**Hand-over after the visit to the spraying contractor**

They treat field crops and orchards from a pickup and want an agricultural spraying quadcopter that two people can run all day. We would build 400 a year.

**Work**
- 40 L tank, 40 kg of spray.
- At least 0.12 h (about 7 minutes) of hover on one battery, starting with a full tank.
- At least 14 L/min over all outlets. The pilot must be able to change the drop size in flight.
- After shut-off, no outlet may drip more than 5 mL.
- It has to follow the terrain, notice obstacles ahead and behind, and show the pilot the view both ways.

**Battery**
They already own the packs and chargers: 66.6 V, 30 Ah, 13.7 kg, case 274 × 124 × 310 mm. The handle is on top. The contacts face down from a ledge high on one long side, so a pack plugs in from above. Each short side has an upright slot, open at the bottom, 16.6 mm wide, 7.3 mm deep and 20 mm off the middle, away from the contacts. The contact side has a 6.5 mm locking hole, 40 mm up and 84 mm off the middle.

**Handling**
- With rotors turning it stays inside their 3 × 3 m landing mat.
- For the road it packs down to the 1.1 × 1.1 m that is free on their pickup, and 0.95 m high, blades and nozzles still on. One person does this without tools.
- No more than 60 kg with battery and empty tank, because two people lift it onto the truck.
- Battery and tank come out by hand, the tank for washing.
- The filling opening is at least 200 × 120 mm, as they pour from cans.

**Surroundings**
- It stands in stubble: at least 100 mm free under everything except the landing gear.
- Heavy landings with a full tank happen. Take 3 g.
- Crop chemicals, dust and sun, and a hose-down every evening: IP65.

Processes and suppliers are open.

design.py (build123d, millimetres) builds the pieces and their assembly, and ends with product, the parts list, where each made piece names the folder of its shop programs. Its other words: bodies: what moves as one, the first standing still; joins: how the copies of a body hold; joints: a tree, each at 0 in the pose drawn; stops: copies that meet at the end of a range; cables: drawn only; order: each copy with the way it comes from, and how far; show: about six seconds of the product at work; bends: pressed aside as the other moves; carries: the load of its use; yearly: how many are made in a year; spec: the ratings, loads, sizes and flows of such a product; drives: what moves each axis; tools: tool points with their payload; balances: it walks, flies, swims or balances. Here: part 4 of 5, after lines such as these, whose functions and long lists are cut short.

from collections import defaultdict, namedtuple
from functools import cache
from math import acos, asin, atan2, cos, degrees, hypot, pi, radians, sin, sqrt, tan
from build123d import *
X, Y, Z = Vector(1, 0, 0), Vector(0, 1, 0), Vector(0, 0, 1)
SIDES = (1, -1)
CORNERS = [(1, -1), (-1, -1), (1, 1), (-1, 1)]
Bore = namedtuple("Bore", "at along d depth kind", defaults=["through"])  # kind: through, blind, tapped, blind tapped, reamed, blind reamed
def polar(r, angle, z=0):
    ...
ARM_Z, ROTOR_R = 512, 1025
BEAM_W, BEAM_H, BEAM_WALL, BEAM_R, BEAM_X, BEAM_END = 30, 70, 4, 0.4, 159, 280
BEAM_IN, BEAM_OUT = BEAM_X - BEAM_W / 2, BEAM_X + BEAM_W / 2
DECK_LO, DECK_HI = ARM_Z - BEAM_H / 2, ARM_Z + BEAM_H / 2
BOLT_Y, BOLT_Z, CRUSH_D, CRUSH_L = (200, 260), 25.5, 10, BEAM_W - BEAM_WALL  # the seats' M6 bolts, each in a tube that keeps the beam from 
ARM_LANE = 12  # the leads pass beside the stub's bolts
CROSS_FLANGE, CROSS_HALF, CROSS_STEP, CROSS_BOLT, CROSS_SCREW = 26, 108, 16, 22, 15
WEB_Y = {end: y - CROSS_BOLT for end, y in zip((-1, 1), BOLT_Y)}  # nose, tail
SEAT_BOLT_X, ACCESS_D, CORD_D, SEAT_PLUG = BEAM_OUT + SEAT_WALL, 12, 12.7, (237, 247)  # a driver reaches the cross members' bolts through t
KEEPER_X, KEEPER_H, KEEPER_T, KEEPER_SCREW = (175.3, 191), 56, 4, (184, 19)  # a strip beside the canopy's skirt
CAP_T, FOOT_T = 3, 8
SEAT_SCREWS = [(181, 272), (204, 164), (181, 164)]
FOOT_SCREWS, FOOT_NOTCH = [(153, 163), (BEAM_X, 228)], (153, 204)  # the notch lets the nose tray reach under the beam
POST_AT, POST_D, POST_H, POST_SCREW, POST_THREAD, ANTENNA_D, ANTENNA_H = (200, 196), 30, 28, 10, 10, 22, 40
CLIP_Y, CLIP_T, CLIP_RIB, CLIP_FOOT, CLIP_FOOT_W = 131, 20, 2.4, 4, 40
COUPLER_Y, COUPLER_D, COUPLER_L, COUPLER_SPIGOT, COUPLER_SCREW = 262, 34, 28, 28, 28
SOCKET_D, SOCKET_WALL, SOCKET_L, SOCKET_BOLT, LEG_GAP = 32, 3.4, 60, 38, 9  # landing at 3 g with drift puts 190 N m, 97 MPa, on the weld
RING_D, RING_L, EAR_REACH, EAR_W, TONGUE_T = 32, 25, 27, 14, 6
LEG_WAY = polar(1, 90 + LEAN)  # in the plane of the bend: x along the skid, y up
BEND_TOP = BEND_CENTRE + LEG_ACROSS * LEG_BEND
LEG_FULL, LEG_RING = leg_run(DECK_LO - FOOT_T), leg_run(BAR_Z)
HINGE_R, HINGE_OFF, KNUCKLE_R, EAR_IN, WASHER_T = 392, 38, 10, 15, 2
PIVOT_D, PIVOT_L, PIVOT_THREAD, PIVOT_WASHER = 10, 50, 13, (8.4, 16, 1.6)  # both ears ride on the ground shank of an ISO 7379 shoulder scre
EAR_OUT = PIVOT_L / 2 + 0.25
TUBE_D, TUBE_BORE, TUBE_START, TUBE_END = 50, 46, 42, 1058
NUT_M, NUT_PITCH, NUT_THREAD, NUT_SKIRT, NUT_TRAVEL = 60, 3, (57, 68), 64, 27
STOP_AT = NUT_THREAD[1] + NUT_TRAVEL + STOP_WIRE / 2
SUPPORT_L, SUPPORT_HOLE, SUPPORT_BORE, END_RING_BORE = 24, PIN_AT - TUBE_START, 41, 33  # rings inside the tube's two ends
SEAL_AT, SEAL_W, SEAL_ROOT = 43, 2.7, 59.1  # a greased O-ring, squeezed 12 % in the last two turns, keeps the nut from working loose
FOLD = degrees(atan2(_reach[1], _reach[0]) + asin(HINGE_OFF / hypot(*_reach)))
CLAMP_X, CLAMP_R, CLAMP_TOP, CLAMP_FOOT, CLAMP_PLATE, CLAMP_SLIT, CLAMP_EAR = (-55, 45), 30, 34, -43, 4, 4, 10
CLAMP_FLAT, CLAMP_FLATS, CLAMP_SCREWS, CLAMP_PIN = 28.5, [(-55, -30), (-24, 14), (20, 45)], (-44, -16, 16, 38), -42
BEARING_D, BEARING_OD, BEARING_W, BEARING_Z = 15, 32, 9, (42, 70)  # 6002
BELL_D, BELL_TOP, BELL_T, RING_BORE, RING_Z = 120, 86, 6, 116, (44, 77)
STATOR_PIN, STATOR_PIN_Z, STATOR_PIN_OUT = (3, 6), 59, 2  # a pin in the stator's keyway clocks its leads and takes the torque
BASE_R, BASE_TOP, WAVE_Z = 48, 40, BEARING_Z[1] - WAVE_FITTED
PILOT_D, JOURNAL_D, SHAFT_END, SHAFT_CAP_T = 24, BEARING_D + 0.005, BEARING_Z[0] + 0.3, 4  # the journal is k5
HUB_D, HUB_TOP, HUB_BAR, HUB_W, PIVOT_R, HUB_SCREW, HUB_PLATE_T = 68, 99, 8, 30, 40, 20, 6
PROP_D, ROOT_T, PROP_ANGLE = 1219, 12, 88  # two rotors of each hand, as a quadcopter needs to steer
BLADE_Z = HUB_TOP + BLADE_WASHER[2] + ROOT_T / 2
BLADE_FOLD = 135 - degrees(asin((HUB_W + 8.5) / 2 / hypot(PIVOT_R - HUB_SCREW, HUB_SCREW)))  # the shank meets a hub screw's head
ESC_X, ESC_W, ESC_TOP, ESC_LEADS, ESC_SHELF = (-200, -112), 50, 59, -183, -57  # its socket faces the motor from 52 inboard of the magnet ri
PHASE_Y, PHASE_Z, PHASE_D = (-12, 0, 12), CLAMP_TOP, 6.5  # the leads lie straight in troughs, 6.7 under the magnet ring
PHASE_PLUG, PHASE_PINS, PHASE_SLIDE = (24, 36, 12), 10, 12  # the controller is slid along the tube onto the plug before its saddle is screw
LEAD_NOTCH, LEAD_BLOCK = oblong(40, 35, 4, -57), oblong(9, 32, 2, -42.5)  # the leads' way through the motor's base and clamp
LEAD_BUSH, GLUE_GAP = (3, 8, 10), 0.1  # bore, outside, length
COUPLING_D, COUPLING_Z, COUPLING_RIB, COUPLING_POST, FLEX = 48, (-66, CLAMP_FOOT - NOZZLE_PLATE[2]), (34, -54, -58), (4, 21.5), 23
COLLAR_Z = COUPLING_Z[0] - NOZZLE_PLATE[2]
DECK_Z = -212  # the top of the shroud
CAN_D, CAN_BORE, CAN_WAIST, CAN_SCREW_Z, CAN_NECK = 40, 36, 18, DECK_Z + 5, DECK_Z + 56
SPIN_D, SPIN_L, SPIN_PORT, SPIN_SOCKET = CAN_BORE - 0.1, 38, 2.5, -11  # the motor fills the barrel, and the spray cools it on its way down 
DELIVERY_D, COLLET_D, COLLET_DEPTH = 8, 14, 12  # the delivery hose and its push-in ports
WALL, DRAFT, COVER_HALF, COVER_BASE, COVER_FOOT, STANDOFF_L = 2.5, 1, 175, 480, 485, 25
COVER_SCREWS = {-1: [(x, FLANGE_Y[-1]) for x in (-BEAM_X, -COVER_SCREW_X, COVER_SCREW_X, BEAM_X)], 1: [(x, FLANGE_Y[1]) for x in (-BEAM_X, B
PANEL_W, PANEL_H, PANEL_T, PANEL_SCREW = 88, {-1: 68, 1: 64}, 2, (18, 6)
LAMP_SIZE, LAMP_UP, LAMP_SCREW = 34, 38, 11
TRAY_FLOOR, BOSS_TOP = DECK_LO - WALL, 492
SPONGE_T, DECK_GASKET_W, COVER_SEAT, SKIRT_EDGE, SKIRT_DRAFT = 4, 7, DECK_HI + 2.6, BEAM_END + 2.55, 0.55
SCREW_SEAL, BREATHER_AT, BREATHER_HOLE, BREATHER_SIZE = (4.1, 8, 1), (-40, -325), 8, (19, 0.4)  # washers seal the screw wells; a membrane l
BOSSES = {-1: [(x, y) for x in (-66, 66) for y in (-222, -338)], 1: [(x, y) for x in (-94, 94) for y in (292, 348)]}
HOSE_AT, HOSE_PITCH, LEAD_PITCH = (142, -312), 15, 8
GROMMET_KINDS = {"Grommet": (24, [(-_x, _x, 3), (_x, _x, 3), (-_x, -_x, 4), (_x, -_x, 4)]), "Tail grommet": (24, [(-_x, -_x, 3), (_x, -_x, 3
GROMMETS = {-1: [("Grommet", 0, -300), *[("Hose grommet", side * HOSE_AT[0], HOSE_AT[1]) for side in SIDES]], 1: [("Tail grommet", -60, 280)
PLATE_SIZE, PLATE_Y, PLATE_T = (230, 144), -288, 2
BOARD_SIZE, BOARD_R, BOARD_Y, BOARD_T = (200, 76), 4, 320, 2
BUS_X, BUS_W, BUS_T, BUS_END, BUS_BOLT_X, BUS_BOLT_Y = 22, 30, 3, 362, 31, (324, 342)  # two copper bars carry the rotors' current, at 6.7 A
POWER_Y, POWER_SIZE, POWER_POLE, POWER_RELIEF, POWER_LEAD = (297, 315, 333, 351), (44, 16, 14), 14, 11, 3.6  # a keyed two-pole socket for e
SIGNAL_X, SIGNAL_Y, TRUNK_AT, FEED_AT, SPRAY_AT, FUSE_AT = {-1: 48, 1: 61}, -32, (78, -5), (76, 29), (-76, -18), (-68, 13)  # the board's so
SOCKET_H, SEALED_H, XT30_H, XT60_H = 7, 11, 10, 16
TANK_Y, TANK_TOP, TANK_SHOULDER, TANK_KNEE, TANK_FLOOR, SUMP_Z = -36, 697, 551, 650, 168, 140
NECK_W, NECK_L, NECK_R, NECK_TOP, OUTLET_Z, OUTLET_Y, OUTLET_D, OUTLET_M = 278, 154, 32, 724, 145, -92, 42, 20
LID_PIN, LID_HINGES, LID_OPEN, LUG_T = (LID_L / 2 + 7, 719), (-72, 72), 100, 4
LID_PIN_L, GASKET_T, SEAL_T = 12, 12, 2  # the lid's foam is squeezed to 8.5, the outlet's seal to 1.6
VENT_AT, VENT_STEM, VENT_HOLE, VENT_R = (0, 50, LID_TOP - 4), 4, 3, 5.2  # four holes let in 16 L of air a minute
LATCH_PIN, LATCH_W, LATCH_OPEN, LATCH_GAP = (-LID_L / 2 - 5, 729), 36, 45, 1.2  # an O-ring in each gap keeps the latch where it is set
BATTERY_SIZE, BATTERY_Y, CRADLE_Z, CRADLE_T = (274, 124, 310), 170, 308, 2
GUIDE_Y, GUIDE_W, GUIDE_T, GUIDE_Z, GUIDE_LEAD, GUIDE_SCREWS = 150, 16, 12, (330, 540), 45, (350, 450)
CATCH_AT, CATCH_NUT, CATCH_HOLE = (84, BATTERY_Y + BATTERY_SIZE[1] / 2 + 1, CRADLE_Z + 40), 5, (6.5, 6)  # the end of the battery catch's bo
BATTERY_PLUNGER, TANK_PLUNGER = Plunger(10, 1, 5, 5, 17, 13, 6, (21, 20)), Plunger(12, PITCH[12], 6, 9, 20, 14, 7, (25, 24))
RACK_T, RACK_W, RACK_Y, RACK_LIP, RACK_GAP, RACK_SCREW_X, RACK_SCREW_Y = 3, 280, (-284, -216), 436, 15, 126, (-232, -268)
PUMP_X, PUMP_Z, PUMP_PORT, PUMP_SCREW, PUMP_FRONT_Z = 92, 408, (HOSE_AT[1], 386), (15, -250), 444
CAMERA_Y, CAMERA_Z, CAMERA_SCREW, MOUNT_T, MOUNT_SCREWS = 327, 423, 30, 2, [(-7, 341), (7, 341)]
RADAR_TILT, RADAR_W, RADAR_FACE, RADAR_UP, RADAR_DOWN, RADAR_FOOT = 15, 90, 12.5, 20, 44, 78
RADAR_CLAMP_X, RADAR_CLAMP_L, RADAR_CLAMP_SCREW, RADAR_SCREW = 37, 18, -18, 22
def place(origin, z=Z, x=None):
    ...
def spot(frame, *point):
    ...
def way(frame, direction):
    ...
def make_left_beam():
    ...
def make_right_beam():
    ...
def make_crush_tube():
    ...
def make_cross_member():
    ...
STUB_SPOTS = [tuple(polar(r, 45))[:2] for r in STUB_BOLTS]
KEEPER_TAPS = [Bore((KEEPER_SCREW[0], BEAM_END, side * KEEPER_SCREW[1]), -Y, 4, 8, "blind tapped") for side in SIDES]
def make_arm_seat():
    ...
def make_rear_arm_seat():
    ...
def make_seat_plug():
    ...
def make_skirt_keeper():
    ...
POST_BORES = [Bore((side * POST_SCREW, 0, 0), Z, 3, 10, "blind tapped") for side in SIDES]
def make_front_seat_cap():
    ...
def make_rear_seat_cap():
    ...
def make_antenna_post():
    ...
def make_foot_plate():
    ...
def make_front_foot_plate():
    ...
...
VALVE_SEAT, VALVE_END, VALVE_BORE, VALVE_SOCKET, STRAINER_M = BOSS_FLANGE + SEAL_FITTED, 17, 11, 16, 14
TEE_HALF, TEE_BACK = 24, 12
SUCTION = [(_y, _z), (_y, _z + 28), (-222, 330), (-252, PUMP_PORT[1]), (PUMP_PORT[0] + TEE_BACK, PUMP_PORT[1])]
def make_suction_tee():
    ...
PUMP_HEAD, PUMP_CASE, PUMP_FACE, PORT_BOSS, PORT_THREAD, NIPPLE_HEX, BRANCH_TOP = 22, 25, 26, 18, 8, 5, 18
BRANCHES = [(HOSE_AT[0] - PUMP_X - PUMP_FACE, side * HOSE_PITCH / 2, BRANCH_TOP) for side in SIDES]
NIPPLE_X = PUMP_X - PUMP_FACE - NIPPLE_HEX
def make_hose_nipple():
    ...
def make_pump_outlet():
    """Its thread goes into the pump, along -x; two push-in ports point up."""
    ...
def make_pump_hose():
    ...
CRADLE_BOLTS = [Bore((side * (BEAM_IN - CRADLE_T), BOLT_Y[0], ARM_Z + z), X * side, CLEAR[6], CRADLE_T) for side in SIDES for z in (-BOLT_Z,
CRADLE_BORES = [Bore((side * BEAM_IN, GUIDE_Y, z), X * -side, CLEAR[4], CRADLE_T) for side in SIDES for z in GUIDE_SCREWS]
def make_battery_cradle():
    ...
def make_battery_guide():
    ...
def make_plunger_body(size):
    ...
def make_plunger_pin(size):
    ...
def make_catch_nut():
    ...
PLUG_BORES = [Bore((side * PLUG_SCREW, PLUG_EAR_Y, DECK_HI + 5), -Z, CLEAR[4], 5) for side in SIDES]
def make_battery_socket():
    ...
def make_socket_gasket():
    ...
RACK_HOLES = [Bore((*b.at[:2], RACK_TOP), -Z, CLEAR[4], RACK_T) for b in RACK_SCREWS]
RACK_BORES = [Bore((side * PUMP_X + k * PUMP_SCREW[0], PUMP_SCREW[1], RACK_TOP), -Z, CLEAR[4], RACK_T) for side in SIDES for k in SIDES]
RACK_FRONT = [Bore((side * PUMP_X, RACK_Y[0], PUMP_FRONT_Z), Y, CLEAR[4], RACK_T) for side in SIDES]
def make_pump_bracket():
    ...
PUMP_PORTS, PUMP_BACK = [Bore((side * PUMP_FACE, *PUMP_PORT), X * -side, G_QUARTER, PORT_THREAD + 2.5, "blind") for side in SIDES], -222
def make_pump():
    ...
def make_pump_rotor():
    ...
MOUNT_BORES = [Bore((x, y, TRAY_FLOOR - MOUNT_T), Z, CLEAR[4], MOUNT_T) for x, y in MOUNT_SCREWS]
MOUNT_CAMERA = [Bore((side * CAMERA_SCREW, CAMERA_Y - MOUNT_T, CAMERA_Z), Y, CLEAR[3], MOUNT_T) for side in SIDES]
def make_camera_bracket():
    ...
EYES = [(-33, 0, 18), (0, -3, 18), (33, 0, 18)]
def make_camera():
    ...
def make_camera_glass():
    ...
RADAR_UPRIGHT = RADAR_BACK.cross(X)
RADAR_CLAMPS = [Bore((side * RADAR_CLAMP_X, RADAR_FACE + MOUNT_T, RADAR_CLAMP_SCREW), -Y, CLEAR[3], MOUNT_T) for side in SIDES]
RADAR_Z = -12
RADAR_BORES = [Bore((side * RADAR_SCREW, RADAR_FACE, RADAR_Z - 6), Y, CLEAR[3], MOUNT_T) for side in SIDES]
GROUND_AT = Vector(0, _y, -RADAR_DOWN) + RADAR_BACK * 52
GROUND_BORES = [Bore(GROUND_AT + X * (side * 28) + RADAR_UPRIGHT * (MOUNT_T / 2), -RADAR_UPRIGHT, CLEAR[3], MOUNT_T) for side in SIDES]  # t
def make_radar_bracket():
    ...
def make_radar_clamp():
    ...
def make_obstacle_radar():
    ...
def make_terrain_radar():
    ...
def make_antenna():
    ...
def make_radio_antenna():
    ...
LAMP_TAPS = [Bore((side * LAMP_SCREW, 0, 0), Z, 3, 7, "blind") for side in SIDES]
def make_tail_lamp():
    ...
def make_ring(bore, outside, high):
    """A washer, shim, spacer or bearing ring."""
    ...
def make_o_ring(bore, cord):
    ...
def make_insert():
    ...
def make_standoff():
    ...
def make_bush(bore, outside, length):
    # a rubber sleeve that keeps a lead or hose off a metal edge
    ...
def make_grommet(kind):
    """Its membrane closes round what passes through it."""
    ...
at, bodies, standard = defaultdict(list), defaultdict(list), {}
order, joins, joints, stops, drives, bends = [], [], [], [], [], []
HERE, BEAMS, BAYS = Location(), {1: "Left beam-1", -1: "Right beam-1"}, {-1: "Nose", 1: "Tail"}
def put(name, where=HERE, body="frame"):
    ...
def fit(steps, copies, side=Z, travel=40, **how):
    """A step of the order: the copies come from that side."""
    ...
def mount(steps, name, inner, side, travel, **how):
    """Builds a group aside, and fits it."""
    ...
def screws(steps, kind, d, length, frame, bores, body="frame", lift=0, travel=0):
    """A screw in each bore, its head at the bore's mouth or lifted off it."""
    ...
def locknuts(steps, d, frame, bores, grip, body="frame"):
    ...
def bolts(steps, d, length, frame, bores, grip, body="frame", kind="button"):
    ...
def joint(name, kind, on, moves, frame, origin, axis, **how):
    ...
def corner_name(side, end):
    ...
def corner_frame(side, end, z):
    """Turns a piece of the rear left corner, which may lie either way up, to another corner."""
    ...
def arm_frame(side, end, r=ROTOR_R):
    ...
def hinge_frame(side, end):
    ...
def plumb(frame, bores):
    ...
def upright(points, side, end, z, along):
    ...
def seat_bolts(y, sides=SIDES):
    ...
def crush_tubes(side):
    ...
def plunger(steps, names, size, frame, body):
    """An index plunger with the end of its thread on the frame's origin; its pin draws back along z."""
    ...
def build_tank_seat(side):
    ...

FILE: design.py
def build_frame():
    bodies["frame"] = []
    fit(order, put("Left beam"))
    fit(order, crush_tubes(1), -X, 30)
    for end in SIDES:
        fit(order, put("Cross member", place((0, end * WEB_Y[end], ARM_Z), Y * end, X * -end)), -X, 40)
    cradle, right = [], []
    fit(cradle, put("Battery cradle"))
    for side in SIDES:
        fit(cradle, put("Battery guide", place((side * (BEAM_IN - CRADLE_T - GUIDE_T / 2), GUIDE_Y, 0), Z, X * side)), Z, 260)
    screws(cradle, "button", 4, 12, HERE, CRADLE_BORES)
    catch, unit = place(CATCH_AT, Y, X), []
    plunger(unit, ("Catch body", "Catch pin"), BATTERY_PLUNGER, catch, "battery catch")
    fit(unit, put("Catch nut", catch * Pos(0, 0, CATCH_NUT + CRADLE_T)), -Y, 25)
    mount(cradle, "catch", unit, Y, 20)
    fit(cradle, put("Catch nut", catch), -Y, 15)
    mount(order, "cradle", cradle, -X, 40)
    fit(right, put("Right beam"))
    fit(right, crush_tubes(-1), X, 30)
    mount(order, "right side", right, -X, 40)
    seats = [fit(order, put("Arm seat" if end < 0 else "Rear arm seat", corner_frame(side, end, ARM_Z)), X * side, 40) for side, end in CORNERS]
    for end in SIDES:
        heads = [Bore((side * SEAT_BOLT_X, *b.at[1:]), -b.along, 0, 0) for side in SIDES for b in seat_bolts(end * (WEB_Y[end] + CROSS_BOLT), [side])]
        screws(order, "cap", 6, 55, HERE, heads, travel=135)
    screws(order, "button", 6, 40, HERE, CRADLE_BOLTS + seat_bolts(-BOLT_Y[1]))
    for side, seat in zip(SIDES, seats):
        for b in seat_bolts(-BOLT_Y[0], [side]):
            joins.append([fit(order, put("Seat plug", place((0, *b.at[1:]), b.along)), b.along, 30), seat, "press"])
        face = place((0, -BEAM_END, ARM_Z), -Y, X * side)
        fit(order, put("Skirt keeper", face), -Y, 15)
        screws(order, "button", 4, 10, corner_frame(side, -1, ARM_Z), KEEPER_TAPS, lift=KEEPER_T)
        build_tank_seat(side)
    for side, end in CORNERS:
        frame, cap = corner_frame(side, end, DECK_HI + CAP_T / 2), []
        if end < 0:
            foot = Pos(side * POST_AT[0], -POST_AT[1], DECK_HI + CAP_T)
            plate = fit(cap, put("Front seat cap", frame))
            joins.append([fit(cap, put("Lead bush", foot * Pos(0, 0, -CAP_T - 2))), plate, "glue"])
            fit(cap, put("Antenna post", foot))
            screws(cap, "button", 3, 12, foot, POST_BORES, lift=CAP_T)
            fit(cap, put("RTK antenna", foot * Pos(0, 0, POST_H)))
            mount(order, f"{corner_name(side, end)} cap", cap, Z, 30)
        else:
            fit(order, put("Rear seat cap", frame))
        screws(order, "button", 4, 10, HERE, upright(SEAT_SCREWS, side, end, DECK_HI + CAP_T, -Z))
        clip = place((side * BEAM_OUT, -end * CLIP_Y, ARM_Z), (X * side).cross(Z * -end), X * side)  # the one that takes this corner's arm
        holder = fit(order, put("Stow clip", clip), X * side, 30)
        screws(order, "button", 4, 8, clip, CLIP_BORES)
        joins.append([fit(order, put("Clip bumper", clip * Pos(BUMPER_AT)), way(clip, Z), 25), holder, "glue"])
    for side, end in CORNERS:
        joins.append([fit(order, put("Beam end gasket", place((0, end * (BEAM_END + SPONGE_T / 2), 0), Y * -side, X * side)), Y * end, 10), BEAMS[side], "glue"])
    for end, bay in BAYS.items():
        name, inner = f"{bay} tray", []
        shell = fit(inner, put(name))
        joins.append([fit(inner, put(f"{bay} tray gasket"), Z, 60), shell, "glue"])
        joins.append([fit(inner, put(f"{bay} rim seal"), Z, 15), shell, "glue"])
        for b in tray_pilots(end):
            joins.append([fit(inner, put("Insert", place(b.at, -b.along)), -b.along, 10), shell, "press"])
        fit(inner, [put(kind, Pos(x, y, TRAY_FLOOR)) for kind, x, y in GROMMETS[end]], -Z, 20)
        frame = Rot(0, 0, 90 - 90 * end)
        eye = frame * place((0, CAMERA_Y, CAMERA_Z), Y, -X)
        fit(inner, put("Camera bracket", frame), -Z)
        bolts(inner, 4, 12, frame, MOUNT_BORES, MOUNT_T + WALL)
        fit(inner, [put("Camera", eye), *[put("Camera glass", eye * Pos(x, y, 0)) for x, y, _ in EYES]], Y * end, 90)
        screws(inner, "button", 3, 6, frame, MOUNT_CAMERA)
        if end < 0:
            joins.append([fit(inner, put("Breather", Pos(*BREATHER_AT, DECK_LO)), Z, 60), shell, "glue"])
            build_pumps(inner)
        order.extend([{"group": name, "steps": inner}, {"put": ["@" + name], "path": [Y * (2 * end), Z * -70]}])
        screws(order, "button", 4, 8, HERE, tray_screws(end))
    return seats


def build_pumps(steps):
    rack, hoses = [], []
    fit(rack, put("Pump bracket"))
    tee = fit(hoses, put("Suction tee", Pos(0, *PUMP_PORT)))
    for side in SIDES:
        name, frame = f"{'left' if side > 0 else 'right'} pump", Pos(side * PUMP_X, 0, 0)
        hose = fit(hoses, put("Pump hose", place((0, *PUMP_PORT), X * side)), X * side, 50)
        for x, facing in ((TEE_HALF, side), (NIPPLE_X, -side)):
            joins.append([fit(hoses, put("Pump hose clip", place((side * x, *PUMP_PORT), X * facing, -Z)), X * side, 45), hose, "clamp"])
        unit = []
        pump = fit(unit, [put("Pump", frame), put("Pump rotor", frame, name)])
        nipple = fit(unit, put("Hose nipple", place((side * (NIPPLE_X + NIPPLE_HEX), *PUMP_PORT), X * -side, Y)), X * -side, 12)
        fit(unit, put("Pump outlet", place((side * (PUMP_X + PUMP_FACE), *PUMP_PORT), Z, X * side)), X * side, 12)
        mount(hoses, name, unit, X * side, 30)
        joins.extend([[hose, tee, "press"], [hose, nipple, "press"]])
        joint(name, "hinge", "frame", name, frame, (0, PUMP_BACK, PUMP_Z), Y)
        drives.append({"joint": name, "by": pump, "rated": 0.25, "peak": 0.5, "speed": 21000})
    mount(rack, "pumps", hoses, -Z, 60)
    screws(rack, "button", 4, 10, HERE, RACK_BORES + RACK_FRONT)
    fit(rack, [put("Bracket spacer", Pos(b.at)) for b in RACK_HOLES])
    mount(steps, "pump module", rack, -Z, 110)
    bolts(steps, 4, 30, HERE, RACK_SCREWS, WALL + RACK_GAP + RACK_T)


def build_leg(side, end):
    frame, ring, steps = leg_frame(side, end), ring_frame(side, end), []
    up, name = way(frame, LEG_WAY), corner_name(side, end)
    leg = fit(steps, put("Leg", frame))
    sleeve = put("Foot sleeve", frame)
    steps.append({"put": [sleeve], "along": leg})
    fit(steps, put("Leg clamp", ring), up, 200)
    bolts(steps, 4, 40, ring, RING_BORES[1:], RING_D)
    top, foot = place(spot(frame, BEND_TOP + LEG_WAY * LEG_FULL), up, Z - up * up.Z), []
    plate = fit(foot, put("Front foot plate" if end < 0 else "Foot plate", corner_frame(side, end, DECK_LO - FOOT_T / 2)))
    hand = side * end
    joins.append([fit(foot, put("Leg socket A" if hand > 0 else "Leg socket B", top), -Z), plate, "weld"])  # TIG fillet
    mount(steps, f"{name} foot", foot, up, 70)
    bolts(steps, 5, 40, top, socket_bores(hand), SOCKET_D)
    return steps


def radar_frames(end):
    """The bracket, and the backs of the obstacle radar and the terrain radar."""
    bracket = Pos(0, end * BAR_EYE.Y, BAR_EYE.Z) * Rot(0, 0, 90 - 90 * end) * Rot(RADAR_TILT, 0, 0)
    return bracket, bracket * place((0, RADAR_FACE + MOUNT_T, RADAR_Z), Y, X), bracket * place(GROUND_AT - RADAR_UPRIGHT * (MOUNT_T / 2), -RADAR_UPRIGHT, X)

def build_crossbar(end):
    frame, steps = place((0, end * BAR_EYE.Y, BAR_EYE.Z), X, way(leg_frame(1, end), LEG_WAY).cross(X).cross(X)), []
    radar, face, ground = radar_frames(end)
    bar = fit(steps, put("Crossbar", frame))
    clamps = [radar * Pos(side * RADAR_CLAMP_X, 0, 0) for side in SIDES]
    for side, clamp in zip(SIDES, clamps):
        joins.append([fit(steps, put("Radar clamp", clamp), way(clamp, X * side), 160), bar, "clamp"])
    for side in SIDES:
        fit(steps, put("Bar end", place((side * BAR_EYE.X, end * BAR_EYE.Y, BAR_EYE.Z), X * -side, way(frame, X))), X * side, 30)
    screws(steps, "button", 4, 12, frame, BAR_BORES)
    unit = []
    fit(unit, put("Radar bracket", radar))
    fit(unit, put("Obstacle radar", face), way(face, Z))
    screws(unit, "button", 3, 6, radar, RADAR_BORES)
    mount(steps, f"radar {end}", unit, way(radar, Y), 110)
    screws(steps, "button", 3, 20, radar, RADAR_CLAMPS)
    fit(steps, put("Terrain radar", ground), -Z, 30)
    screws(steps, "button", 3, 6, radar, GROUND_BORES)
    return steps


def build_gear():
    gear = []
    for side in SIDES:
        plane, steps = leg_frame(side, 1), []
        along = place(plane.position, Y, way(plane, Y))
        fit(steps, put("Skid", along))
        for end in SIDES:
            fit(steps, put("Skid coupler", along * Pos(0, 0, end * COUPLER_Y)), Y * end)
            mount(steps, f"{corner_name(side, end)} leg", build_leg(side, end), Y * end, 40)
            screws(steps, "button", 4, 6, leg_frame(side, end), LEG_BORES[2:])
        screws(steps, "button", 4, 6, along, SKID_BORES)
        mount(gear, f"gear side {side}", steps, X * side, 60)
        for end in SIDES * (side > 0):
            mount(gear, f"crossbar {end}", build_crossbar(end), -X, 40)
    for corner in CORNERS:
        bolts(gear, 4, 20, ring_frame(*corner), RING_BORES[:1], EAR_W)
    mount(order, "landing gear", gear, -Z, 200)
    for side, end in CORNERS:
        screws(order, "button", 4, 16, HERE, upright(SEAT_SCREWS, side, end, DECK_LO - FOOT_T, Z))
        screws(order, "button", 4, 12, HERE, upright(FOOT_SCREWS, side, end, DECK_LO - FOOT_T, Z))
    fit(order, [put("Radio antenna", place((side * POST_AT[0], -POST_AT[1], DECK_LO - FOOT_T), -Z)) for side in SIDES], -Z, 12)


def build_stub(seat, side, end):
    """The bolts go in at once, and clock the stub while its epoxy is wet."""
    hinge = hinge_frame(side, end)
    stub = fit(order, put("Hinge stub", hinge), way(hinge, Z), 60)
    bolts(order, 5, 90, HERE, upright(STUB_SPOTS, side, end, DECK_HI + CAP_T, -Z), BEAM_H + CAP_T + FOOT_T, kind="cap")
    gland = fit(order, put("Cable gland", arm_frame(side, end, GLAND_R) * place((0, 0, 0), X, Y * (-side * end))), way(hinge, Z), 110)
    screws(order, "button", 4, 12, hinge, GLAND_TAPS)
    screws(order, "button", 4, 6, hinge, STUB_DRAINS)
    joins.extend([[stub, seat, "glue"], [gland, stub, "press"]])


def build_electronics():
    plate = []
    fit(plate, put("Controller plate"))
    for name, (middle, *_) in UNITS.items():
        fit(plate, put(name, Pos(*middle, BOSS_TOP + PLATE_T)))
    screws(plate, "button", 3, 6, HERE, UNIT_BORES)
    mount(order, "avionics", plate, Z, 90)
    screws(order, "tapping", 2.9, 13, HERE, upright(BOSSES[-1], 1, 1, BOSS_TOP + PLATE_T, -Z))
    fit(order, put("Battery socket"))
    screws(order, "button", 4, 10, HERE, PLUG_BORES)
    power = []
    fit(power, put("Plus bar"))
    fit(power, [put("Power socket", Pos(0, y, BUS_TOP)) for y in POWER_Y])
    fit(power, put("Minus bar"), -Z)
    screws(power, "button", 5, 10, HERE, POWER_SCREWS)
    fit(power, put("Distribution board", Pos(0, BOARD_Y, BOSS_TOP)), -Z)
    bolts(power, 4, 12, HERE, BUS_BOLTS, BUS_T + BOARD_T)
    order.extend([{"group": "power", "steps": power}, {"put": ["@power"], "path": [Y * 10, Z * 130]}])
    screws(order, "tapping", 2.9, 13, HERE, upright(BOSSES[1], 1, 1, BOARD_TOP, -Z))
    screws(order, "button", 8, 12, HERE, TERMINALS, lift=BUS_T)


def build_covers():
    """Before the covers go on, the arms' leads are threaded, and their crimped contacts clicked into the plugs."""
    fit(order, [put("Power plug", Pos(0, y, BUS_TOP)) for y in POWER_Y], Z, 10)
    joins.append([fit(order, put("Socket gasket")), "Battery socket-1", "glue"])
    for end, name, face in ((-1, "Nose canopy", "Nose panel"), (1, "Tail cover", "Tail panel")):
        fit(order, [put("Standoff", Pos(x, y, DECK_HI)) for x, y in COVER_SCREWS[end]], Z, 10)
        joins.append([fit(order, put(f"{BAYS[end]} deck gasket"), Z, 70), BEAMS[1], "glue"])
        frame, steps, seat = panel_frame(end), [], DECK_HI + STANDOFF_L + WALL
        shell = fit(steps, put(name))
        joins.append([fit(steps, put(face, frame), Y * end), shell, "glue"])
        if end > 0:
            lamp = frame * Pos(0, LAMP_UP, PANEL_T)
            fit(steps, put("Tail lamp", lamp), Y)
            screws(steps, "button", 3, 10, lamp, LAMP_TAPS, lift=PANEL_T + WALL)
        mount(order, name, steps, Z, 140)
        fit(order, [put("Sealing washer", Pos(x, y, seat)) for x, y in COVER_SCREWS[end]], Z, 50)
        screws(order, "button", 4, 10, HERE, upright(COVER_SCREWS[end], 1, 1, seat + SCREW_SEAL[2], -Z))
        screws(order, "button", 3, 8, frame, panel_bores(end)[:2])


def build_motor(frame, spin, arm, rotor):
    steps, bell = [], []
    base = fit(steps, put("Motor base", frame, arm))
    rings = []
    for z, side in zip(BEARING_Z, (-Z, Z)):
        rings.append(fit(steps, [put("Bearing outer ring", frame * Pos(0, 0, z), arm), put("Bearing inner ring", frame * Pos(0, 0, z), rotor)], side, 25))
        if side == -Z:
            fit(steps, put("Bearing spacer", frame, rotor))
            fit(steps, put("Wave spring", frame * Pos(0, 0, WAVE_Z), arm))
    key = fit(steps, put("Stator pin", frame * place(Vector(STATOR_PIN_BORE.at) + X * STATOR_PIN_OUT, -X), arm), way(frame, X), 10)
    stator = fit(steps, put("Stator", frame, arm))
    top = fit(bell, put("Motor bell", spin, rotor))
    magnets = fit(bell, put("Magnet ring", spin, rotor), -Z)
    shaft = fit(bell, put("Motor shaft", spin, rotor), Z, 50)
    fit(bell, put("Bearing shim", frame * Pos(0, 0, BEARING_Z[1] + BEARING_W), rotor), -Z)
    joins.extend([[rings[0][0], base, "press"], [key, base, "press"], [stator, base, "glue"], [magnets, top, "glue"], [shaft, top, "press"], *[[inner, shaft, "press"] for _, inner in rings]])
    mount(steps, f"{rotor} bell", bell, Z, 50)
    fit(steps, put("Shaft cap", frame * Pos(0, 0, BEARING_Z[0] - SHAFT_CAP_T), rotor), -Z, 15)
    screws(steps, "button", 6, 16, frame, [SHAFT_BORE], rotor, SHAFT_END - BEARING_Z[0] + SHAFT_CAP_T)
    pivots = []
    hub = fit(pivots, put("Propeller hub", spin, rotor))
    joins.extend([fit(pivots, put("Blade bush", spin * Pos(side * PIVOT_R, 0, 0), rotor), -Z), hub, "press"] for side in SIDES)
    mount(steps, f"{rotor} hub", pivots, Z, 40)
    heads = screws(steps, "cap", 5, 20, spin, HUB_BORES, rotor)
    return steps, [stator, magnets], heads


def build_nozzle(frame, name, turn):
    arm, nozzle, spinner, steps, stalk, head = f"{name} arm", f"{name} nozzle", f"{name} disc", [], [], []
    plate = fit(steps, put("Nozzle plate", frame, arm))
    rubber = fit(steps, put("Nozzle coupling", frame, arm), -Z)
    joins.extend([[plate, rubber, "snap"], [fit(steps, put("Coupling plate", frame, nozzle), -Z), rubber, "snap"]])
    chain = [fit(stalk, put(piece, frame, nozzle), -Z) for piece in ("Stalk collar", "Nozzle stalk", "Atomiser barrel")]
    joins.extend([a, b, "glue"] for a, b in zip(chain, chain[1:]))
    mount(steps, f"{name} stalk", stalk, -Z, 20)
    screws(steps, "button", 3, 8, frame, COLLAR_BORES, nozzle)
    fit(head, put("Atomiser shroud", frame, nozzle))
    motor = fit(head, [put("Atomiser motor", frame, nozzle), put("Atomiser spindle", frame, spinner)], Z, 45)
    fit(head, put("Drip valve", frame * Pos(SPIN_TAP.at), nozzle), Z, 20)
    fit(head, put("Atomiser disc", frame, spinner), -Z, 25)
    screws(head, "button", 3, 6, frame, [DISC_BORE], spinner)
    mount(steps, f"{name} atomiser", head, -Z, 60)
    screws(steps, "button", 3, 10, frame, SHROUD_SIDE, nozzle)
    # The rubber bends any way; the hinge lies the way in which a leg pushes it when folded
    joint(f"{name} coupling", "hinge", arm, nozzle, frame, (0, 0, sum(COUPLING_Z) / 2 + 3), polar(1, 90 + 60 * turn), range=[0, FLEX], flexes=rubber)
    joint(spinner, "hinge", nozzle, spinner, frame, (0, 0, DECK_Z), Z)
    drives.append({"joint": spinner, "by": motor, "rated": 0.13, "peak": 0.2, "speed": 90000})  # 4 L a minute take 0.12 N m and 190 W
    return steps


def build_blades(frame, name, turn, heads):
    rotor = f"{name} rotor"
    for k, side in enumerate(SIDES):
        body, root = f"{name} blade {k + 1}", frame * Rot(0, 0, 180 * k) * Pos(PIVOT_R, 0, BLADE_Z)
        fit(order, put("Blade washer", root * Pos(0, 0, HUB_TOP - BLADE_Z), rotor))
        wing = fit(order, put("CCW blade" if turn > 0 else "CW blade", root, body))
        washer = fit(order, put("Blade washer", root * Pos(0, 0, ROOT_T / 2), rotor))
        joint(body, "hinge", rotor, body, root, (0, 0, 0), Z, range=[-BLADE_FOLD, BLADE_FOLD], holds_by=[washer, wing])
        stops.extend({"joint": body, "at": way_round * BLADE_FOLD, "between": [wing, heads[CORNERS.index((side, side * way_round))]]} for way_round in SIDES)
    fit(order, put("Hub plate", frame, rotor))
    screws(order, "button", 8, 20, frame, PLATE_BORES, rotor)


def stowed(side, end):
    """The setting in which an arm may be folded."""
    name, turn = corner_name(side, end), -side * end
    pose = {f"{name} nut": 360 * NUT_TRAVEL / NUT_PITCH, f"{name} blade 1": 90, f"{name} blade 2": -90, f"{name} rotor": 90 - PROP_ANGLE + turn * 9}
    return pose | ({f"{name} coupling": FLEX} if end > 0 else stowed(side, 1) | {f"{corner_name(side, 1)} fold": FOLD})


def build_arm(k, side, end):
    name, turn, frame, hinge, steps = corner_name(side, end), -side * end, arm_frame(side, end), hinge_frame(side, end), []
    arm, out, spin = f"{name} arm", way(frame, X), frame * Rot(0, 0, PROP_ANGLE)
    pipe = fit(steps, put("Arm tube", frame, arm))
    for piece, x, holes, mouth in (("Support ring", HINGE_R + TUBE_START - ROTOR_R, Z, -out), ("End ring", CLAMP_PIN - SUPPORT_HOLE, Y, out)):
        joins.append([fit(steps, put(piece, frame * place((x, 0, 0), X, holes), arm), mouth, 100), pipe, "glue"])
    socket = fit(steps, put("Arm socket", hinge, arm), -out, 70)
    joins.append([socket, pipe, "glue"])
    screws(steps, "set", 5, 10, hinge, plumb(hinge, SOCKET_BORES), arm, -0.5)  # shear pins through tube and ring, set in the same epoxy
    fit(steps, put("Nut O-ring", hinge * Pos(0, 0, SEAL_AT + SEAL_W / 2), arm), out, 650)
    nut = fit(steps, put("Folding nut", hinge, f"{name} nut"), out, 680)
    ring = fit(steps, put("Stop ring", hinge * Pos(0, 0, STOP_AT), arm), out, 600)
    joins.append([ring, socket, "snap"])
    clamp = fit(steps, put("Motor clamp", frame, arm), out, 100)
    lamp = fit(steps, put("Position lamp", frame * place((CLAMP_X[1], 0, 0), X, Z), arm), out, 20)
    screws(steps, "button", 5, 12, frame, CLAMP_PINS, arm)
    screws(steps, "cap", 4, 20, frame, CLAMP_BOLTS, arm)
    motor, pair, heads = build_motor(frame, spin, arm, f"{name} rotor")
    mount(steps, f"{name} motor", motor, Z, 50)
    screws(steps, "cap", 4, 10, frame, CLAMP_MOTOR, arm)
    steps.append({"put": [put("Speed controller", frame, arm)], "path": [out * -PHASE_SLIDE, Z * 80]})
    steps.append({"put": [put("Phase plug", frame, arm)], "path": [out * (PHASE_SLIDE - 1), Z * 60]})
    saddle = fit(steps, put("Controller saddle", frame, arm), -Z, 60)
    screws(steps, "button", 3, 10, frame, ESC_BORES, arm)
    fit(steps, put("Terminal cover", frame, arm), Z, 70)
    screws(steps, "button", 3, 10, frame, HOOD_BORES, arm)
    joins.extend([[clamp, pipe, "clamp"], [clamp, lamp, "clamp"], [saddle, pipe, "clamp"]])
    undone = 360 * NUT_TRAVEL / NUT_PITCH
    joint(f"{name} nut", "screw", arm, f"{name} nut", hinge, (0, 0, NUT_THREAD[0]), Z, pitch=NUT_PITCH, range=[0, undone], holds_by=[nut, socket])
    stops.extend([{"joint": f"{name} nut", "at": 0, "between": [nut, f"Hinge stub-{k}"]}, {"joint": f"{name} nut", "at": undone, "between": [nut, ring]}])
    joint(f"{name} rotor", "hinge", arm, f"{name} rotor", frame, (0, 0, BELL_TOP), Z)
    drives.append({"joint": f"{name} rotor", "by": pair, "rated": 13, "peak": 24, "speed": 16200})
    mount(steps, f"{name} nozzle", build_nozzle(frame, name, turn), -Z, 40)
    screws(steps, "button", 3, 6, frame, NOZZLE_BORES, arm)
    mount(order, arm, steps, out, 70)
    washers = fit(order, [put("Friction washer", hinge * place((HINGE_OFF, k_side * (EAR_IN - WASHER_T), 0), Y * k_side)) for k_side in SIDES], way(hinge, X), 30)
    up = 1 if way(hinge, Y).Z > 0 else -1
    pivot = hinge * place((HINGE_OFF, -up * EAR_OUT, 0), Y * up)
    fit(order, put("Pivot screw", pivot * Pos(0, 0, 2 * EAR_OUT - PIVOT_L)), way(pivot, Z), PIVOT_L + PIVOT_THREAD + 2)
    fit(order, put("Pivot washer", pivot * Pos(0, 0, -PIVOT_WASHER[2])), way(pivot, -Z), 15)
    locknuts(order, 8, pivot, [Bore((0, 0, 0), -Z, 0, 0)], PIVOT_WASHER[2])
    joint(f"{name} fold", "hinge", "frame", arm, hinge, (HINGE_OFF, 0, 0), Y, range=[0, FOLD], after=stowed(side, end), holds_by=[washers[0], socket])
    stops.extend([{"joint": f"{name} fold", "at": 0, "between": [socket, f"Hinge stub-{k}"]}, {"joint": f"{name} fold", "at": FOLD, "between": [pipe, f"Stow clip-{k}"]}])
    bends.append([f"Clip bumper-{k}", pipe])
    return spin, name, turn, heads


def build_tank():
    frame, steps, cover_steps = Pos(0, TANK_Y, 0), [], []
    pads = fit(order, [put("Tank pad", Pos(side * BEAM_X, TANK_Y, DECK_HI)) for side in SIDES])
    tank = fit(steps, put("Tank", frame))
    rim = fit(steps, put("Tank rim", frame))
    port = frame * place((0, OUTLET_Y, OUTLET_Z), -Y, X)
    joins.append([fit(steps, put("Outlet boss", port), -Y), tank, "weld"])
    outlet = []
    _, elbow = fit(outlet, [put("Outlet valve", port), put("Outlet elbow", port)])
    fit(outlet, put("Outlet seal", port * Pos(0, 0, VALVE_SEAT - SEAL_T)), Y, 20)
    fit(outlet, put("Strainer", port * Pos(0, 0, -BOSS_IN)), Y, 15)
    mount(steps, "outlet", outlet, -Y, 70)
    lid = fit(cover_steps, put("Tank lid", frame, "lid"))
    joins.append([fit(cover_steps, put("Lid gasket", frame, "lid"), -Z), lid, "glue"])
    joins.append([fit(cover_steps, put("Vent valve", frame * Pos(VENT_AT), "lid"), -Z, 30), lid, "snap"])
    mount(steps, "lid", cover_steps, Z, 30)
    for b in LID_PINS:
        joins.append([fit(steps, put("Grooved pin", frame * place(b.at, -X)), -X, 20), rim, "press"])
    latch = fit(steps, put("Lid latch", frame, "latch"), -Y, 30)
    rings = fit(steps, [put("Latch O-ring", frame * place((side * (LATCH_W + LATCH_GAP) / 2, *LATCH_PIN), X), "lid") for side in SIDES], -Y, 15)
    for b in LATCH_BORES:
        joins.append([fit(steps, put("Grooved pin", frame * place(b.at, -b.along), "lid"), -b.along, 20), lid, "press"])
    mount(order, "tank", steps, Z, 480, aside={f"Tank catch pin-{k + 1}": X * (side * TANK_PLUNGER.travel) for k, side in enumerate(SIDES)})
    hose = put("Suction hose")
    order.append({"put": [hose], "in_place": "threaded"})
    for (y, z), along, ears in ((SUCTION[0], Z, -Y), (SUCTION[-1], Y, -Z)):
        band = put("Suction hose clip", place((0, y, z), along, ears))
        order.append({"put": [band], "along": hose})
        joins.append([band, hose, "clamp"])
    joins.extend([[rim, tank, "weld"], [hose, elbow, "press"], [hose, "Suction tee-1", "press"]])  # the rim is hot-air welded
    joins.extend(join for pad, beam_name in zip(pads, BEAMS.values()) for join in ([pad, beam_name, "glue"], [tank, pad, "rests"]))
    joint("lid", "hinge", "frame", "lid", frame, (0, *LID_PIN), -X, range=[0, LID_OPEN], after={"latch": LATCH_OPEN}, holds_by="hand")
    joint("latch", "hinge", "lid", "latch", frame, (0, *LATCH_PIN), -X, range=[0, LATCH_OPEN], holds_by=[rings[0], latch])
    stops.extend([{"joint": "lid", "at": LID_OPEN, "between": [lid, rim]}, {"joint": "latch", "at": LATCH_OPEN, "between": [latch, lid]}])
    fit(order, put("Battery", HERE, "battery"), Z, 340, aside={"Catch pin-1": Y * BATTERY_PLUNGER.travel})
    joint("battery", "slide", "frame", "battery", HERE, (0, BATTERY_Y, CRADLE_Z), Z, range=[0, 340], after={"battery catch": BATTERY_PLUNGER.travel}, loose=True)


arm_seats = build_frame()
build_gear()
for arm_seat_copy, corner in zip(arm_seats, CORNERS):
    build_stub(arm_seat_copy, *corner)
build_electronics()
rotors = [build_arm(k + 1, *corner) for k, corner in enumerate(CORNERS)]
build_covers()
build_tank()
for rotor_parts in rotors:
    build_blades(*rotor_parts)


# ---------------------------------------------------------------- cables and hoses
# Pack rail, 66.6 V (75.6 V full), 195 A in loaded hover and 465 A at the four motors' peak: the battery, with its own switch and protection, on a 500 A anti-spark socket, to two bolted 30 x 3 copper bars.
#   Each rotor motor: its 150 A speed controller, fed from a keyed plug on the bars by two 10 mm2 leads, with three 10 mm2 phase leads on a sealed, keyed plug, held down by the terminal cover; sensorless, no brake.
#   Its throttle line runs from the flight controller through the trunk and the board, on latched waterproof plugs; the controller's 12 V output lights the position lamp.
# Spray rail, pack voltage, 18 A (27 A peak): the board's 30 A fuse and two 4 mm2 cores to the spray controller. That holds a current-limited driver for each atomiser (240 W, three cores)
#   and each pump (48 V 90 W, with its flow sensor's line), and takes rate, drop size and stop from the flight controller over CAN; it reports an empty tank when the flow ends.
# 12 V rail, 5 A: the converter, on a 5 A fuse and a feed of its own, to the flight controller, which passes it on with the data lines to satellite receiver, radio, radars and tail lamp; the radio feeds the cameras.
# Aerials: a coaxial lead from each RTK antenna to the satellite receiver, and from each radio antenna to the radio.
# Stopping: radio disarm, which stops rotors, pumps and discs, the battery's switch, and landing on lost signal or low voltage.
# Liquid: strainer, outlet valve, suction hose, tee, pumps, and a polyurethane hose 5 x 8 between push-in ports through each arm to the anti-drip valve in its atomiser; those four hoses are listed as cables
cables = []
BEND, PORT_LANE, INNER_LANE, MIDDLE_LANE, OUTER_LANE, TRUNK_Z, FEED_Z = 3.1, 189, 153, 159, 164.5, ARM_Z + 17.3, ARM_Z - 17.6
LEVELS = {"atomiser": 12, "plus": 6.5, "hose": -0.8, "minus": -8.2, "signal": -13.2}  # one above the other in beam and seat
BUNDLE = {"atomiser": (2.6, 6.3), "plus": (-2.5, 3.6), "hose": (3.8, 0), "minus": (-2.5, -3.6), "signal": (2.3, -5.5)}  # laced into a round bundle in fold and tube
COIL_X, COIL_R, COIL_TURNS = (-556, -230), 13, 3.5  # the bundle lies coiled in the tube, with 85 of slack for the 71 at most that the fold draws
BLACK_LEAD, RED_LEAD = "black rubber", "#b01818 rubber"


def lead(d, finish, *runs):
    """A cable through runs of (body, corners); each corner is rounded to just over three diameters."""
    corners = [(body, Vector(p)) for body, points in runs for p in points]
    ways = [(b - a).normalized() for (_, a), (_, b) in zip(corners, corners[1:])]
    through = []
    for (body, p), u, v in zip(corners, ways[:1] + ways, ways + ways[-1:]):
        half, r = radians(u.get_angle(v)) / 2, BEND * d
        middle = [[body, p + (v - u).normalized() * (r / cos(half) - r), (u + v).normalized()]] if half > 0.4 else []
        through += [[body, p - u * (r * tan(half)), u], *middle, [body, p + v * (r * tan(half)), v]] if half > 0.01 else [[body, p, v]]
    cables.append({"d": d, "finish": finish, "through": through})


def spots(frame, *points):
    return [spot(frame, p) for p in points]


def unit_socket(name, column, row, z):
    """A lead's start in a socket of a nose unit, and its rise to a height."""
    (x, y), size, _, (columns, rows) = UNITS[name]
    x, y = x + (column - (columns - 1) / 2) * SOCKET_PITCH, y + (row - (rows - 1) / 2) * SOCKET_PITCH
    return [(x, y, BOSS_TOP + PLATE_T + size[2] + SOCKET_H), (x, y, z)]


def board_lead(x, y, z, lift=0):
    return [(x, BOARD_Y + y, BOARD_TOP + lift), (x, BOARD_Y + y, z)]


def coil(out, across, up):
    """A lead's corners round the coil, at its place in the bundle; out is the side on which the bundle enters."""
    steps = round(8 * COIL_TURNS) + 1
    rounds = [(min(COIL_R, HARNESS_AT + 1.5 * k, COIL_R * (steps - k) / 5), max(k / 3, k - 1) * pi / 4) for k in range(steps + 1)]  # it eases in and out
    middle = [Vector(COIL_X[0] + (COIL_X[1] - COIL_X[0]) * k / steps, out * r * cos(angle), r * sin(angle)) for k, (r, angle) in enumerate(rounds)]
    ways = [(b - a).normalized() for a, b in zip([middle[0] - X * 16, *middle], [*middle[1:], middle[-1] + X * 16])]
    beside = Vector(0, out * across, up)
    return [p + beside - (X + t) * (beside.dot(t) / (1 + t.X)) for p, t in zip(middle, ways)]

def wire_arm(plug_y, side, end):
    name, frame, out = corner_name(side, end), arm_frame(side, end), -side * end
    arm, nozzle = f"{name} arm", f"{name} nozzle"
    from_tail, from_nose = (OUTER_LANE, INNER_LANE)[::end]
    fold = lambda y, z: (spot(frame, GLAND_R - ROTOR_R, out * y, z), spot(frame, HINGE_R + TUBE_START + SUPPORT_L - ROTOR_R, out * y, z))

    def route(kind, start, lane, *onward):
        """Along the beam, out of its port, past the stub's bolts, through gland and fold, and round the coil."""
        across, up = BUNDLE[kind]
        seat = [(side * x, end * PORT_LANE, ARM_Z + LEVELS[kind]) for x in (lane, PORT_LANE + ARM_LANE + across * sqrt(2))]
        gland, ring = fold(HARNESS_AT + across, up)
        return ("frame", [*start, *seat, gland]), (arm, [ring, *spots(frame, *coil(out, across, up), *onward)])

    lead(HARNESS_D, BLACK_LEAD, *((body, [p]) for body, p in zip(("frame", arm), fold(HARNESS_AT, 0))))  # a braided sleeve guards the bundle from the joint's edges
    # A shock cord, 380 long when free, is laced to the sleeve's end and runs down the coil's core: it pulls the bundle out of the joint with 20 N when the arm is open, and 28 N when folded
    lead(RETURN_D, "#e0a020 rubber", (arm, spots(frame, (COIL_X[0] - 12, out * (HARNESS_AT - (HARNESS_D + RETURN_D) / 2), 0), (COIL_X[0] + 20, 0, 0), (COIL_X[1] - 48, 0, 0), (COIL_X[1] - 12, 0, -RETURN_R), (CLAMP_PIN - SUPPORT_HOLE + SUPPORT_L + 4, 0, -RETURN_R))))
    for kind, colour, pole in zip(("plus", "minus"), (RED_LEAD, BLACK_LEAD), SIDES):
        y, x, z = plug_y + pole * POWER_LEAD, ESC_LEADS - 4 - 4 * pole, BUNDLE[kind][1]
        start = [(side * POWER_SIZE[0] / 2, y, BUS_TOP + 1.5 * POWER_SIZE[2]), (side * 85, y, BUS_TOP + 1.5 * POWER_SIZE[2]), (side * from_tail, y, ARM_Z + LEVELS[kind])]
        lead(6.5, colour, *route(kind, start, from_tail, (x, -4.5 * out, z), (x, -4.5 * out, TUBE_D / 2)))
    z, y = ARM_Z + LEVELS["signal"], SIGNAL_Y + BOARD_Y
    start = board_lead(side * SIGNAL_X[end], SIGNAL_Y, ARM_Z + 10 - 3 * end, SEALED_H) + [(side * (118 - 6 * end), y + 2 * end, z + 2 - 2 * end), (side * from_tail, y + 2 + 3 * end, z)]
    lead(3, "#d0d0d0 rubber", *route("signal", start, from_tail, (-215, 0, -10), (ESC_LEADS + 7, -4.5 * out, -10), (ESC_LEADS + 7, -4.5 * out, TUBE_D / 2)))
    lead(3, BLACK_LEAD, (arm, spots(frame, (ESC_LEADS + 11, 0, TUBE_D / 2), (ESC_LEADS + 11, 0, 13), (CLAMP_X[1] - 10, 0, 13))))
    for y in PHASE_Y:
        lead(PHASE_D, BLACK_LEAD, (arm, spots(frame, (ESC_X[1] + PHASE_PLUG[0], y, PHASE_Z), (LEAD_BLOCK[-1][0], y, PHASE_Z))))
    start = unit_socket("Spray controller", (side + 1) // 2, (end + 3) // 2, 568 + 3 * end) + [(side * 124, -300 + 10 * end, 566 + 3 * end), (side * from_nose, -304 + 2 * end, ARM_Z + LEVELS["atomiser"])]
    down = spots(frame, (-4.3, 0, COLLAR_Z - 8), (-4.3, 0, CAN_NECK - 1), (SPIN_SOCKET, 0, CAN_NECK - 12), (SPIN_SOCKET, 0, DECK_Z + SPIN_L))
    lead(4.5, BLACK_LEAD, *route("atomiser", start, from_nose, (-205, out * 9, 8), (-150, out * 14, 3), (-110, out * 14, -2), (-60, out * 8, -8), (-4.3, out * 3, -8), (-4.3, 0, CLAMP_FOOT + 15)), (nozzle, down))
    x, y = side * HOSE_AT[0], HOSE_AT[1] + end * BRANCHES[0][1]
    start = [(x, y, PUMP_PORT[1] + BRANCH_TOP - COLLET_DEPTH), (x, y, ARM_Z - 5 + 2 * end), (side * from_nose, -BEAM_END + 2, ARM_Z + LEVELS["hose"])]
    down = spots(frame, (SPIN_PORT, 0, COLLAR_Z - 8), Vector(SPIN_INLET) - Z * COLLET_DEPTH)
    lead(DELIVERY_D, "#404448 rubber", *route("hose", start, from_nose, (-200, out * 6, -2), (-150, out * 4, -2), (-80, 0, 2), (SPIN_PORT, 0, 2), (SPIN_PORT, 0, COUPLING_Z[1])), (nozzle, down))


def along_beam(side, lane, front, rear, z=TRUNK_Z):
    return [(side * lane, front, z), (side * lane, rear, z)]


def wire_sensors(end, camera_start, radar_start):
    """From a tray's grommet down to the camera and to both radars."""
    frame, (_, face, ground) = Rot(0, 0, 90 - 90 * end), radar_frames(end)
    kind, *middle = GROMMETS[end][0]
    radar, (x, y) = sorted(((middle[0] + u) * end, (middle[1] + v) * end) for u, v, _ in GROMMET_KINDS[kind][1][:2])
    lead(3, BLACK_LEAD, ("frame", camera_start + spots(frame, (x, y, TRUNK_Z + 6), (x, y, 458), (22, 310, CAMERA_Z + 13), (22, CAMERA_Y, CAMERA_Z + 13))))
    lead(3, BLACK_LEAD, ("frame", radar_start + spots(frame, (*radar, TRUNK_Z + 10), (*radar, 452), (-56, 290, 425), (-56, 299, 370)) + spots(face, (-62, 18, 9), (-47, 18, 9))))
    lead(3, BLACK_LEAD, ("frame", spots(face, (33, 18, 9), (58, 18, 9)) + spots(ground, (58, 0, 6), (33, 0, 6))))


def wire_body():
    for side, colour, lane in zip(SIDES, (RED_LEAD, BLACK_LEAD), (INNER_LANE, MIDDLE_LANE)):
        x, y = side * LEAD_PITCH / 2, GROMMETS[-1][0][2] - LEAD_PITCH / 2
        lead(4, BLACK_LEAD, ("frame", unit_socket("Spray controller", (side + 1) // 2, 0, 555 - 3 * side) + [(x, y, 555 - 3 * side), (x, y, PUMP_Z), (side * (PUMP_X - PUMP_CASE), y + LEAD_PITCH, PUMP_Z)]))
        x, y, z = side * POST_AT[0], -POST_AT[1], ARM_Z + LEVELS["atomiser"]
        lead(3, BLACK_LEAD, ("frame", [(x, y, DECK_HI + CAP_T + POST_H - 8), (x, y, z), (side * 168.3, y - 18, z), (side * 168.3, -298, z), (side * 160, -322, z), (side * 110, -350, 545), *unit_socket("Satellite receiver", 1 + side, 0, 545)[::-1]]))
        z = ARM_Z + LEVELS["signal"]
        across = [(side * OUTER_LANE, -292, z), (side * 136, -292, z), (side * 136, -226, z + 14), (side * 136, -226, 540 + 35 * (side < 0))]
        lead(3, BLACK_LEAD, ("frame", [(x, y, DECK_LO), (x, y, z), (side * OUTER_LANE, y - 20, z), *across, *unit_socket("Radio receiver", 1 + side, 1, across[-1][2])[::-1]]))
        x, y, _ = unit_socket("Spray controller", 0, 3, 0)[0]
        drop = -121 - 2.7 * side
        nose = [(x + 2.4 * side, y, UNITS["Spray controller"][1][2] + BOSS_TOP + PLATE_T + SOCKET_H), (x + 2.4 * side, y, 550 + 3 * side), (drop - 6, y, 550 + 3 * side), (drop, -255, FEED_Z)]
        tail = [(SPRAY_AT[0] + 3.6 * side, BOARD_Y + SPRAY_AT[1], z) for z in (534 + 3 * side, BOARD_TOP + XT60_H)]
        lead(4.5, colour, ("frame", [*nose, (drop, -293 + 2.5 * side, FEED_Z), *along_beam(-1, lane, -293 + 2.5 * side, 302 - 2.5 * side, FEED_Z), (-115 - 3 * side, 302 - 2.5 * side, FEED_Z), (-115 - 3 * side, tail[0][1], tail[0][2]), *tail]))
    lead(4, BLACK_LEAD, ("frame", unit_socket("Converter", 1, 0, 534) + [(125, -300, 534), *along_beam(1, OUTER_LANE, -300, BOARD_Y + FEED_AT[1]), *board_lead(*FEED_AT, TRUNK_Z, XT30_H)[::-1]]))
    lead(5, BLACK_LEAD, ("frame", unit_socket("Flight controller", 3, 0, 544) + [(120, -290, 544), *along_beam(1, INNER_LANE, -298, BOARD_Y + TRUNK_AT[1]), *board_lead(*TRUNK_AT, TRUNK_Z, SEALED_H)[::-1]]))
    for ends, z in (((("Spray controller", 1, 3), ("Flight controller", 0, 1)), 548), ((("Converter", 0, 0), ("Flight controller", 2, 1)), 555), ((("Flight controller", 3, 1), ("Radio receiver", 0, 0)), 540), ((("Flight controller", 2, 0), ("Satellite receiver", 2, 1)), 548)):
        lead(4, BLACK_LEAD, ("frame", unit_socket(*ends[0], z) + unit_socket(*ends[1], z)[::-1]))
    wire_sensors(-1, unit_socket("Radio receiver", 1, 0, TRUNK_Z + 6), unit_socket("Flight controller", 1, 0, TRUNK_Z + 10))
    wire_sensors(1, unit_socket("Radio receiver", 2, 0, TRUNK_Z + 4) + along_beam(1, MIDDLE_LANE, -302, 330), unit_socket("Flight controller", 1, 1, 556) + along_beam(-1, INNER_LANE, -310, 304))
    lead(3, BLACK_LEAD, ("frame", unit_socket("Flight controller", 0, 0, 540) + along_beam(-1, OUTER_LANE, -300, 335) + spots(panel_frame(1), (0, LAMP_UP, -30), (0, LAMP_UP, PANEL_T))))


for power_y, corner in zip(POWER_Y, CORNERS):
    wire_arm(power_y, *corner)
wire_body()


if __name__ == "__main__":
    assembly = Compound(children=[
        *[where * make_left_beam() for where in at["Left beam"]],  # Left beam
        *[where * make_crush_tube() for where in at["Crush tube"]],  # Crush tube
        *[where * make_cross_member() for where in at["Cross member"]],  # Cross member
        *[where * make_battery_cradle() for where in at["Battery cradle"]],  # Battery cradle
        *[where * make_battery_guide() for where in at["Battery guide"]],  # Battery guide
        *[where * make_plunger_body(BATTERY_PLUNGER) for where in at["Catch body"]],  # Catch body
        *[where * make_plunger_pin(BATTERY_PLUNGER) for where in at["Catch pin"]],  # Catch pin
        *[where * make_catch_nut() for where in at["Catch nut"]],  # Catch nut
        *[where * make_right_beam() for where in at["Right beam"]],  # Right beam
        *[where * make_arm_seat() for where in at["Arm seat"]],  # Arm seat
        *[where * make_rear_arm_seat() for where in at["Rear arm seat"]],  # Rear arm seat
        *[where * make_seat_plug() for where in at["Seat plug"]],  # Seat plug
        *[where * make_skirt_keeper() for where in at["Skirt keeper"]],  # Skirt keeper
        *[where * make_tank_guide() for where in at["Tank guide"]],  # Tank guide
        *[where * make_catch_block() for where in at["Catch block"]],  # Catch block
        *[where * make_plunger_body(TANK_PLUNGER) for where in at["Tank catch body"]],  # Tank catch body
        *[where * make_plunger_pin(TANK_PLUNGER) for where in at["Tank catch pin"]],  # Tank catch pin
        *[where * make_hinge_stub() for where in at["Hinge stub"]],  # Hinge stub
        *[where * make_cable_gland() for where in at["Cable gland"]],  # Cable gland
        *[where * make_front_seat_cap() for where in at["Front seat cap"]],  # Front seat cap
        *[where * make_bush(*LEAD_BUSH) for where in at["Lead bush"]],  # Lead bush
        *[where * make_antenna_post() for where in at["Antenna post"]],  # Antenna post
        *[where * make_antenna() for where in at["RTK antenna"]],  # RTK antenna
        *[where * make_stow_clip() for where in at["Stow clip"]],  # Stow clip
        *[where * make_clip_bumper() for where in at["Clip bumper"]],  # Clip bumper
        *[where * make_rear_seat_cap() for where in at["Rear seat cap"]],  # Rear seat cap
        *[where * make_nose_tray() for where in at["Nose tray"]],  # Nose tray
        *[where * make_beam_end_gasket() for where in at["Beam end gasket"]],  # Beam end gasket
        *[where * make_tray_gasket(-1) for where in at["Nose tray gasket"]],  # Nose tray gasket
        *[where * make_tray_gasket(1) for where in at["Tail tray gasket"]],  # Tail tray gasket
        *[where * make_rim_seal(-1) for where in at["Nose rim seal"]],  # Nose rim seal
        *[where * make_rim_seal(1) for where in at["Tail rim seal"]],  # Tail rim seal
        *[where * make_deck_gasket(-1) for where in at["Nose deck gasket"]],  # Nose deck gasket
        *[where * make_deck_gasket(1) for where in at["Tail deck gasket"]],  # Tail deck gasket
        *[where * make_ring(*SCREW_SEAL) for where in at["Sealing washer"]],  # Sealing washer
        *[where * make_breather() for where in at["Breather"]],  # Breather
        *[where * make_insert() for where in at["Insert"]],  # Insert
        *[where * make_grommet("Grommet") for where in at["Grommet"]],  # Grommet
        *[where * make_grommet("Hose grommet") for where in at["Hose grommet"]],  # Hose grommet
        *[where * make_grommet("Tail grommet") for where in at["Tail grommet"]],  # Tail grommet
        *[where * make_camera_bracket() for where in at["Camera bracket"]],  # Camera bracket
        *[where * make_camera() for where in at["Camera"]],  # Camera
        *[where * make_camera_glass() for where in at["Camera glass"]],  # Camera glass
        *[where * make_pump_bracket() for where in at["Pump bracket"]],  # Pump bracket
        *[where * make_suction_tee() for where in at["Suction tee"]],  # Suction tee
        *[where * make_pump_hose() for where in at["Pump hose"]],  # Pump hose
        *[where * make_hose_clip(PUMP_HOSE[1]) for where in at["Pump hose clip"]],  # Pump hose clip
        *[where * make_pump() for where in at["Pump"]],  # Pump
        *[where * make_pump_rotor() for where in at["Pump rotor"]],  # Pump rotor
        *[where * make_hose_nipple() for where in at["Hose nipple"]],  # Hose nipple
        *[where * make_pump_outlet() for where in at["Pump outlet"]],  # Pump outlet
        *[where * make_ring(4.3, 10, RACK_GAP) for where in at["Bracket spacer"]],  # Bracket spacer
        *[where * make_tail_tray() for where in at["Tail tray"]],  # Tail tray
        *[where * make_skid() for where in at["Skid"]],  # Skid
        *[where * make_skid_coupler() for where in at["Skid coupler"]],  # Skid coupler
        *[where * make_leg() for where in at["Leg"]],  # Leg
        *[where * make_foot_sleeve() for where in at["Foot sleeve"]],  # Foot sleeve
        *[where * make_leg_clamp() for where in at["Leg clamp"]],  # Leg clamp
        *[where * make_foot_plate() for where in at["Foot plate"]],  # Foot plate
        *[where * make_front_foot_plate() for where in at["Front foot plate"]],  # Front foot plate
        *[where * make_radio_antenna() for where in at["Radio antenna"]],  # Radio antenna
        *[where * make_leg_socket_a() for where in at["Leg socket A"]],  # Leg socket A
        *[where * make_leg_socket_b() for where in at["Leg socket B"]],  # Leg socket B
        *[where * make_crossbar() for where in at["Crossbar"]],  # Crossbar
        *[where * make_radar_clamp() for where in at["Radar clamp"]],  # Radar clamp
        *[where * make_bar_end() for where in at["Bar end"]],  # Bar end
        *[where * make_radar_bracket() for where in at["Radar bracket"]],  # Radar bracket
        *[where * make_obstacle_radar() for where in at["Obstacle radar"]],  # Obstacle radar
        *[where * make_terrain_radar() for where in at["Terrain radar"]],  # Terrain radar
        *[where * make_controller_plate() for where in at["Controller plate"]],  # Controller plate
        *[where * make_unit("Flight controller") for where in at["Flight controller"]],  # Flight controller
        *[where * make_unit("Satellite receiver") for where in at["Satellite receiver"]],  # Satellite receiver
        *[where * make_unit("Converter") for where in at["Converter"]],  # Converter
        *[where * make_unit("Spray controller") for where in at["Spray controller"]],  # Spray controller
        *[where * make_unit("Radio receiver") for where in at["Radio receiver"]],  # Radio receiver
        *[where * make_distribution_board() for where in at["Distribution board"]],  # Distribution board
        *[where * make_battery_socket() for where in at["Battery socket"]],  # Battery socket
        *[where * make_socket_gasket() for where in at["Socket gasket"]],  # Socket gasket
        *[where * make_plus_bar() for where in at["Plus bar"]],  # Plus bar
        *[where * make_minus_bar() for where in at["Minus bar"]],  # Minus bar
        *[where * make_power_socket() for where in at["Power socket"]],  # Power socket
        *[where * make_power_plug() for where in at["Power plug"]],  # Power plug
        *[where * make_standoff() for where in at["Standoff"]],  # Standoff
        *[where * make_nose_canopy() for where in at["Nose canopy"]],  # Nose canopy
        *[where * make_nose_panel() for where in at["Nose panel"]],  # Nose panel
        *[where * make_tail_cover() for where in at["Tail cover"]],  # Tail cover
        *[where * make_tail_panel() for where in at["Tail panel"]],  # Tail panel
        *[where * make_tail_lamp() for where in at["Tail lamp"]],  # Tail lamp
        *[where * make_arm_tube() for where in at["Arm tube"]],  # Arm tube
        *[where * make_support_ring() for where in at["Support ring"]],  # Support ring
        *[where * make_end_ring() for where in at["End ring"]],  # End ring
        *[where * make_arm_socket() for where in at["Arm socket"]],  # Arm socket
        *[where * make_o_ring(59, 2) for where in at["Nut O-ring"]],  # Nut O-ring
        *[where * make_folding_nut() for where in at["Folding nut"]],  # Folding nut
        *[where * make_stop_ring() for where in at["Stop ring"]],  # Stop ring
        *[where * make_motor_clamp() for where in at["Motor clamp"]],  # Motor clamp
        *[where * make_position_lamp() for where in at["Position lamp"]],  # Position lamp
        *[where * make_speed_controller() for where in at["Speed controller"]],  # Speed controller
        *[where * make_phase_plug() for where in at["Phase plug"]],  # Phase plug
        *[where * make_terminal_cover() for where in at["Terminal cover"]],  # Terminal cover
        *[where * make_controller_saddle() for where in at["Controller saddle"]],  # Controller saddle
        *[where * make_motor_base() for where in at["Motor base"]],  # Motor base
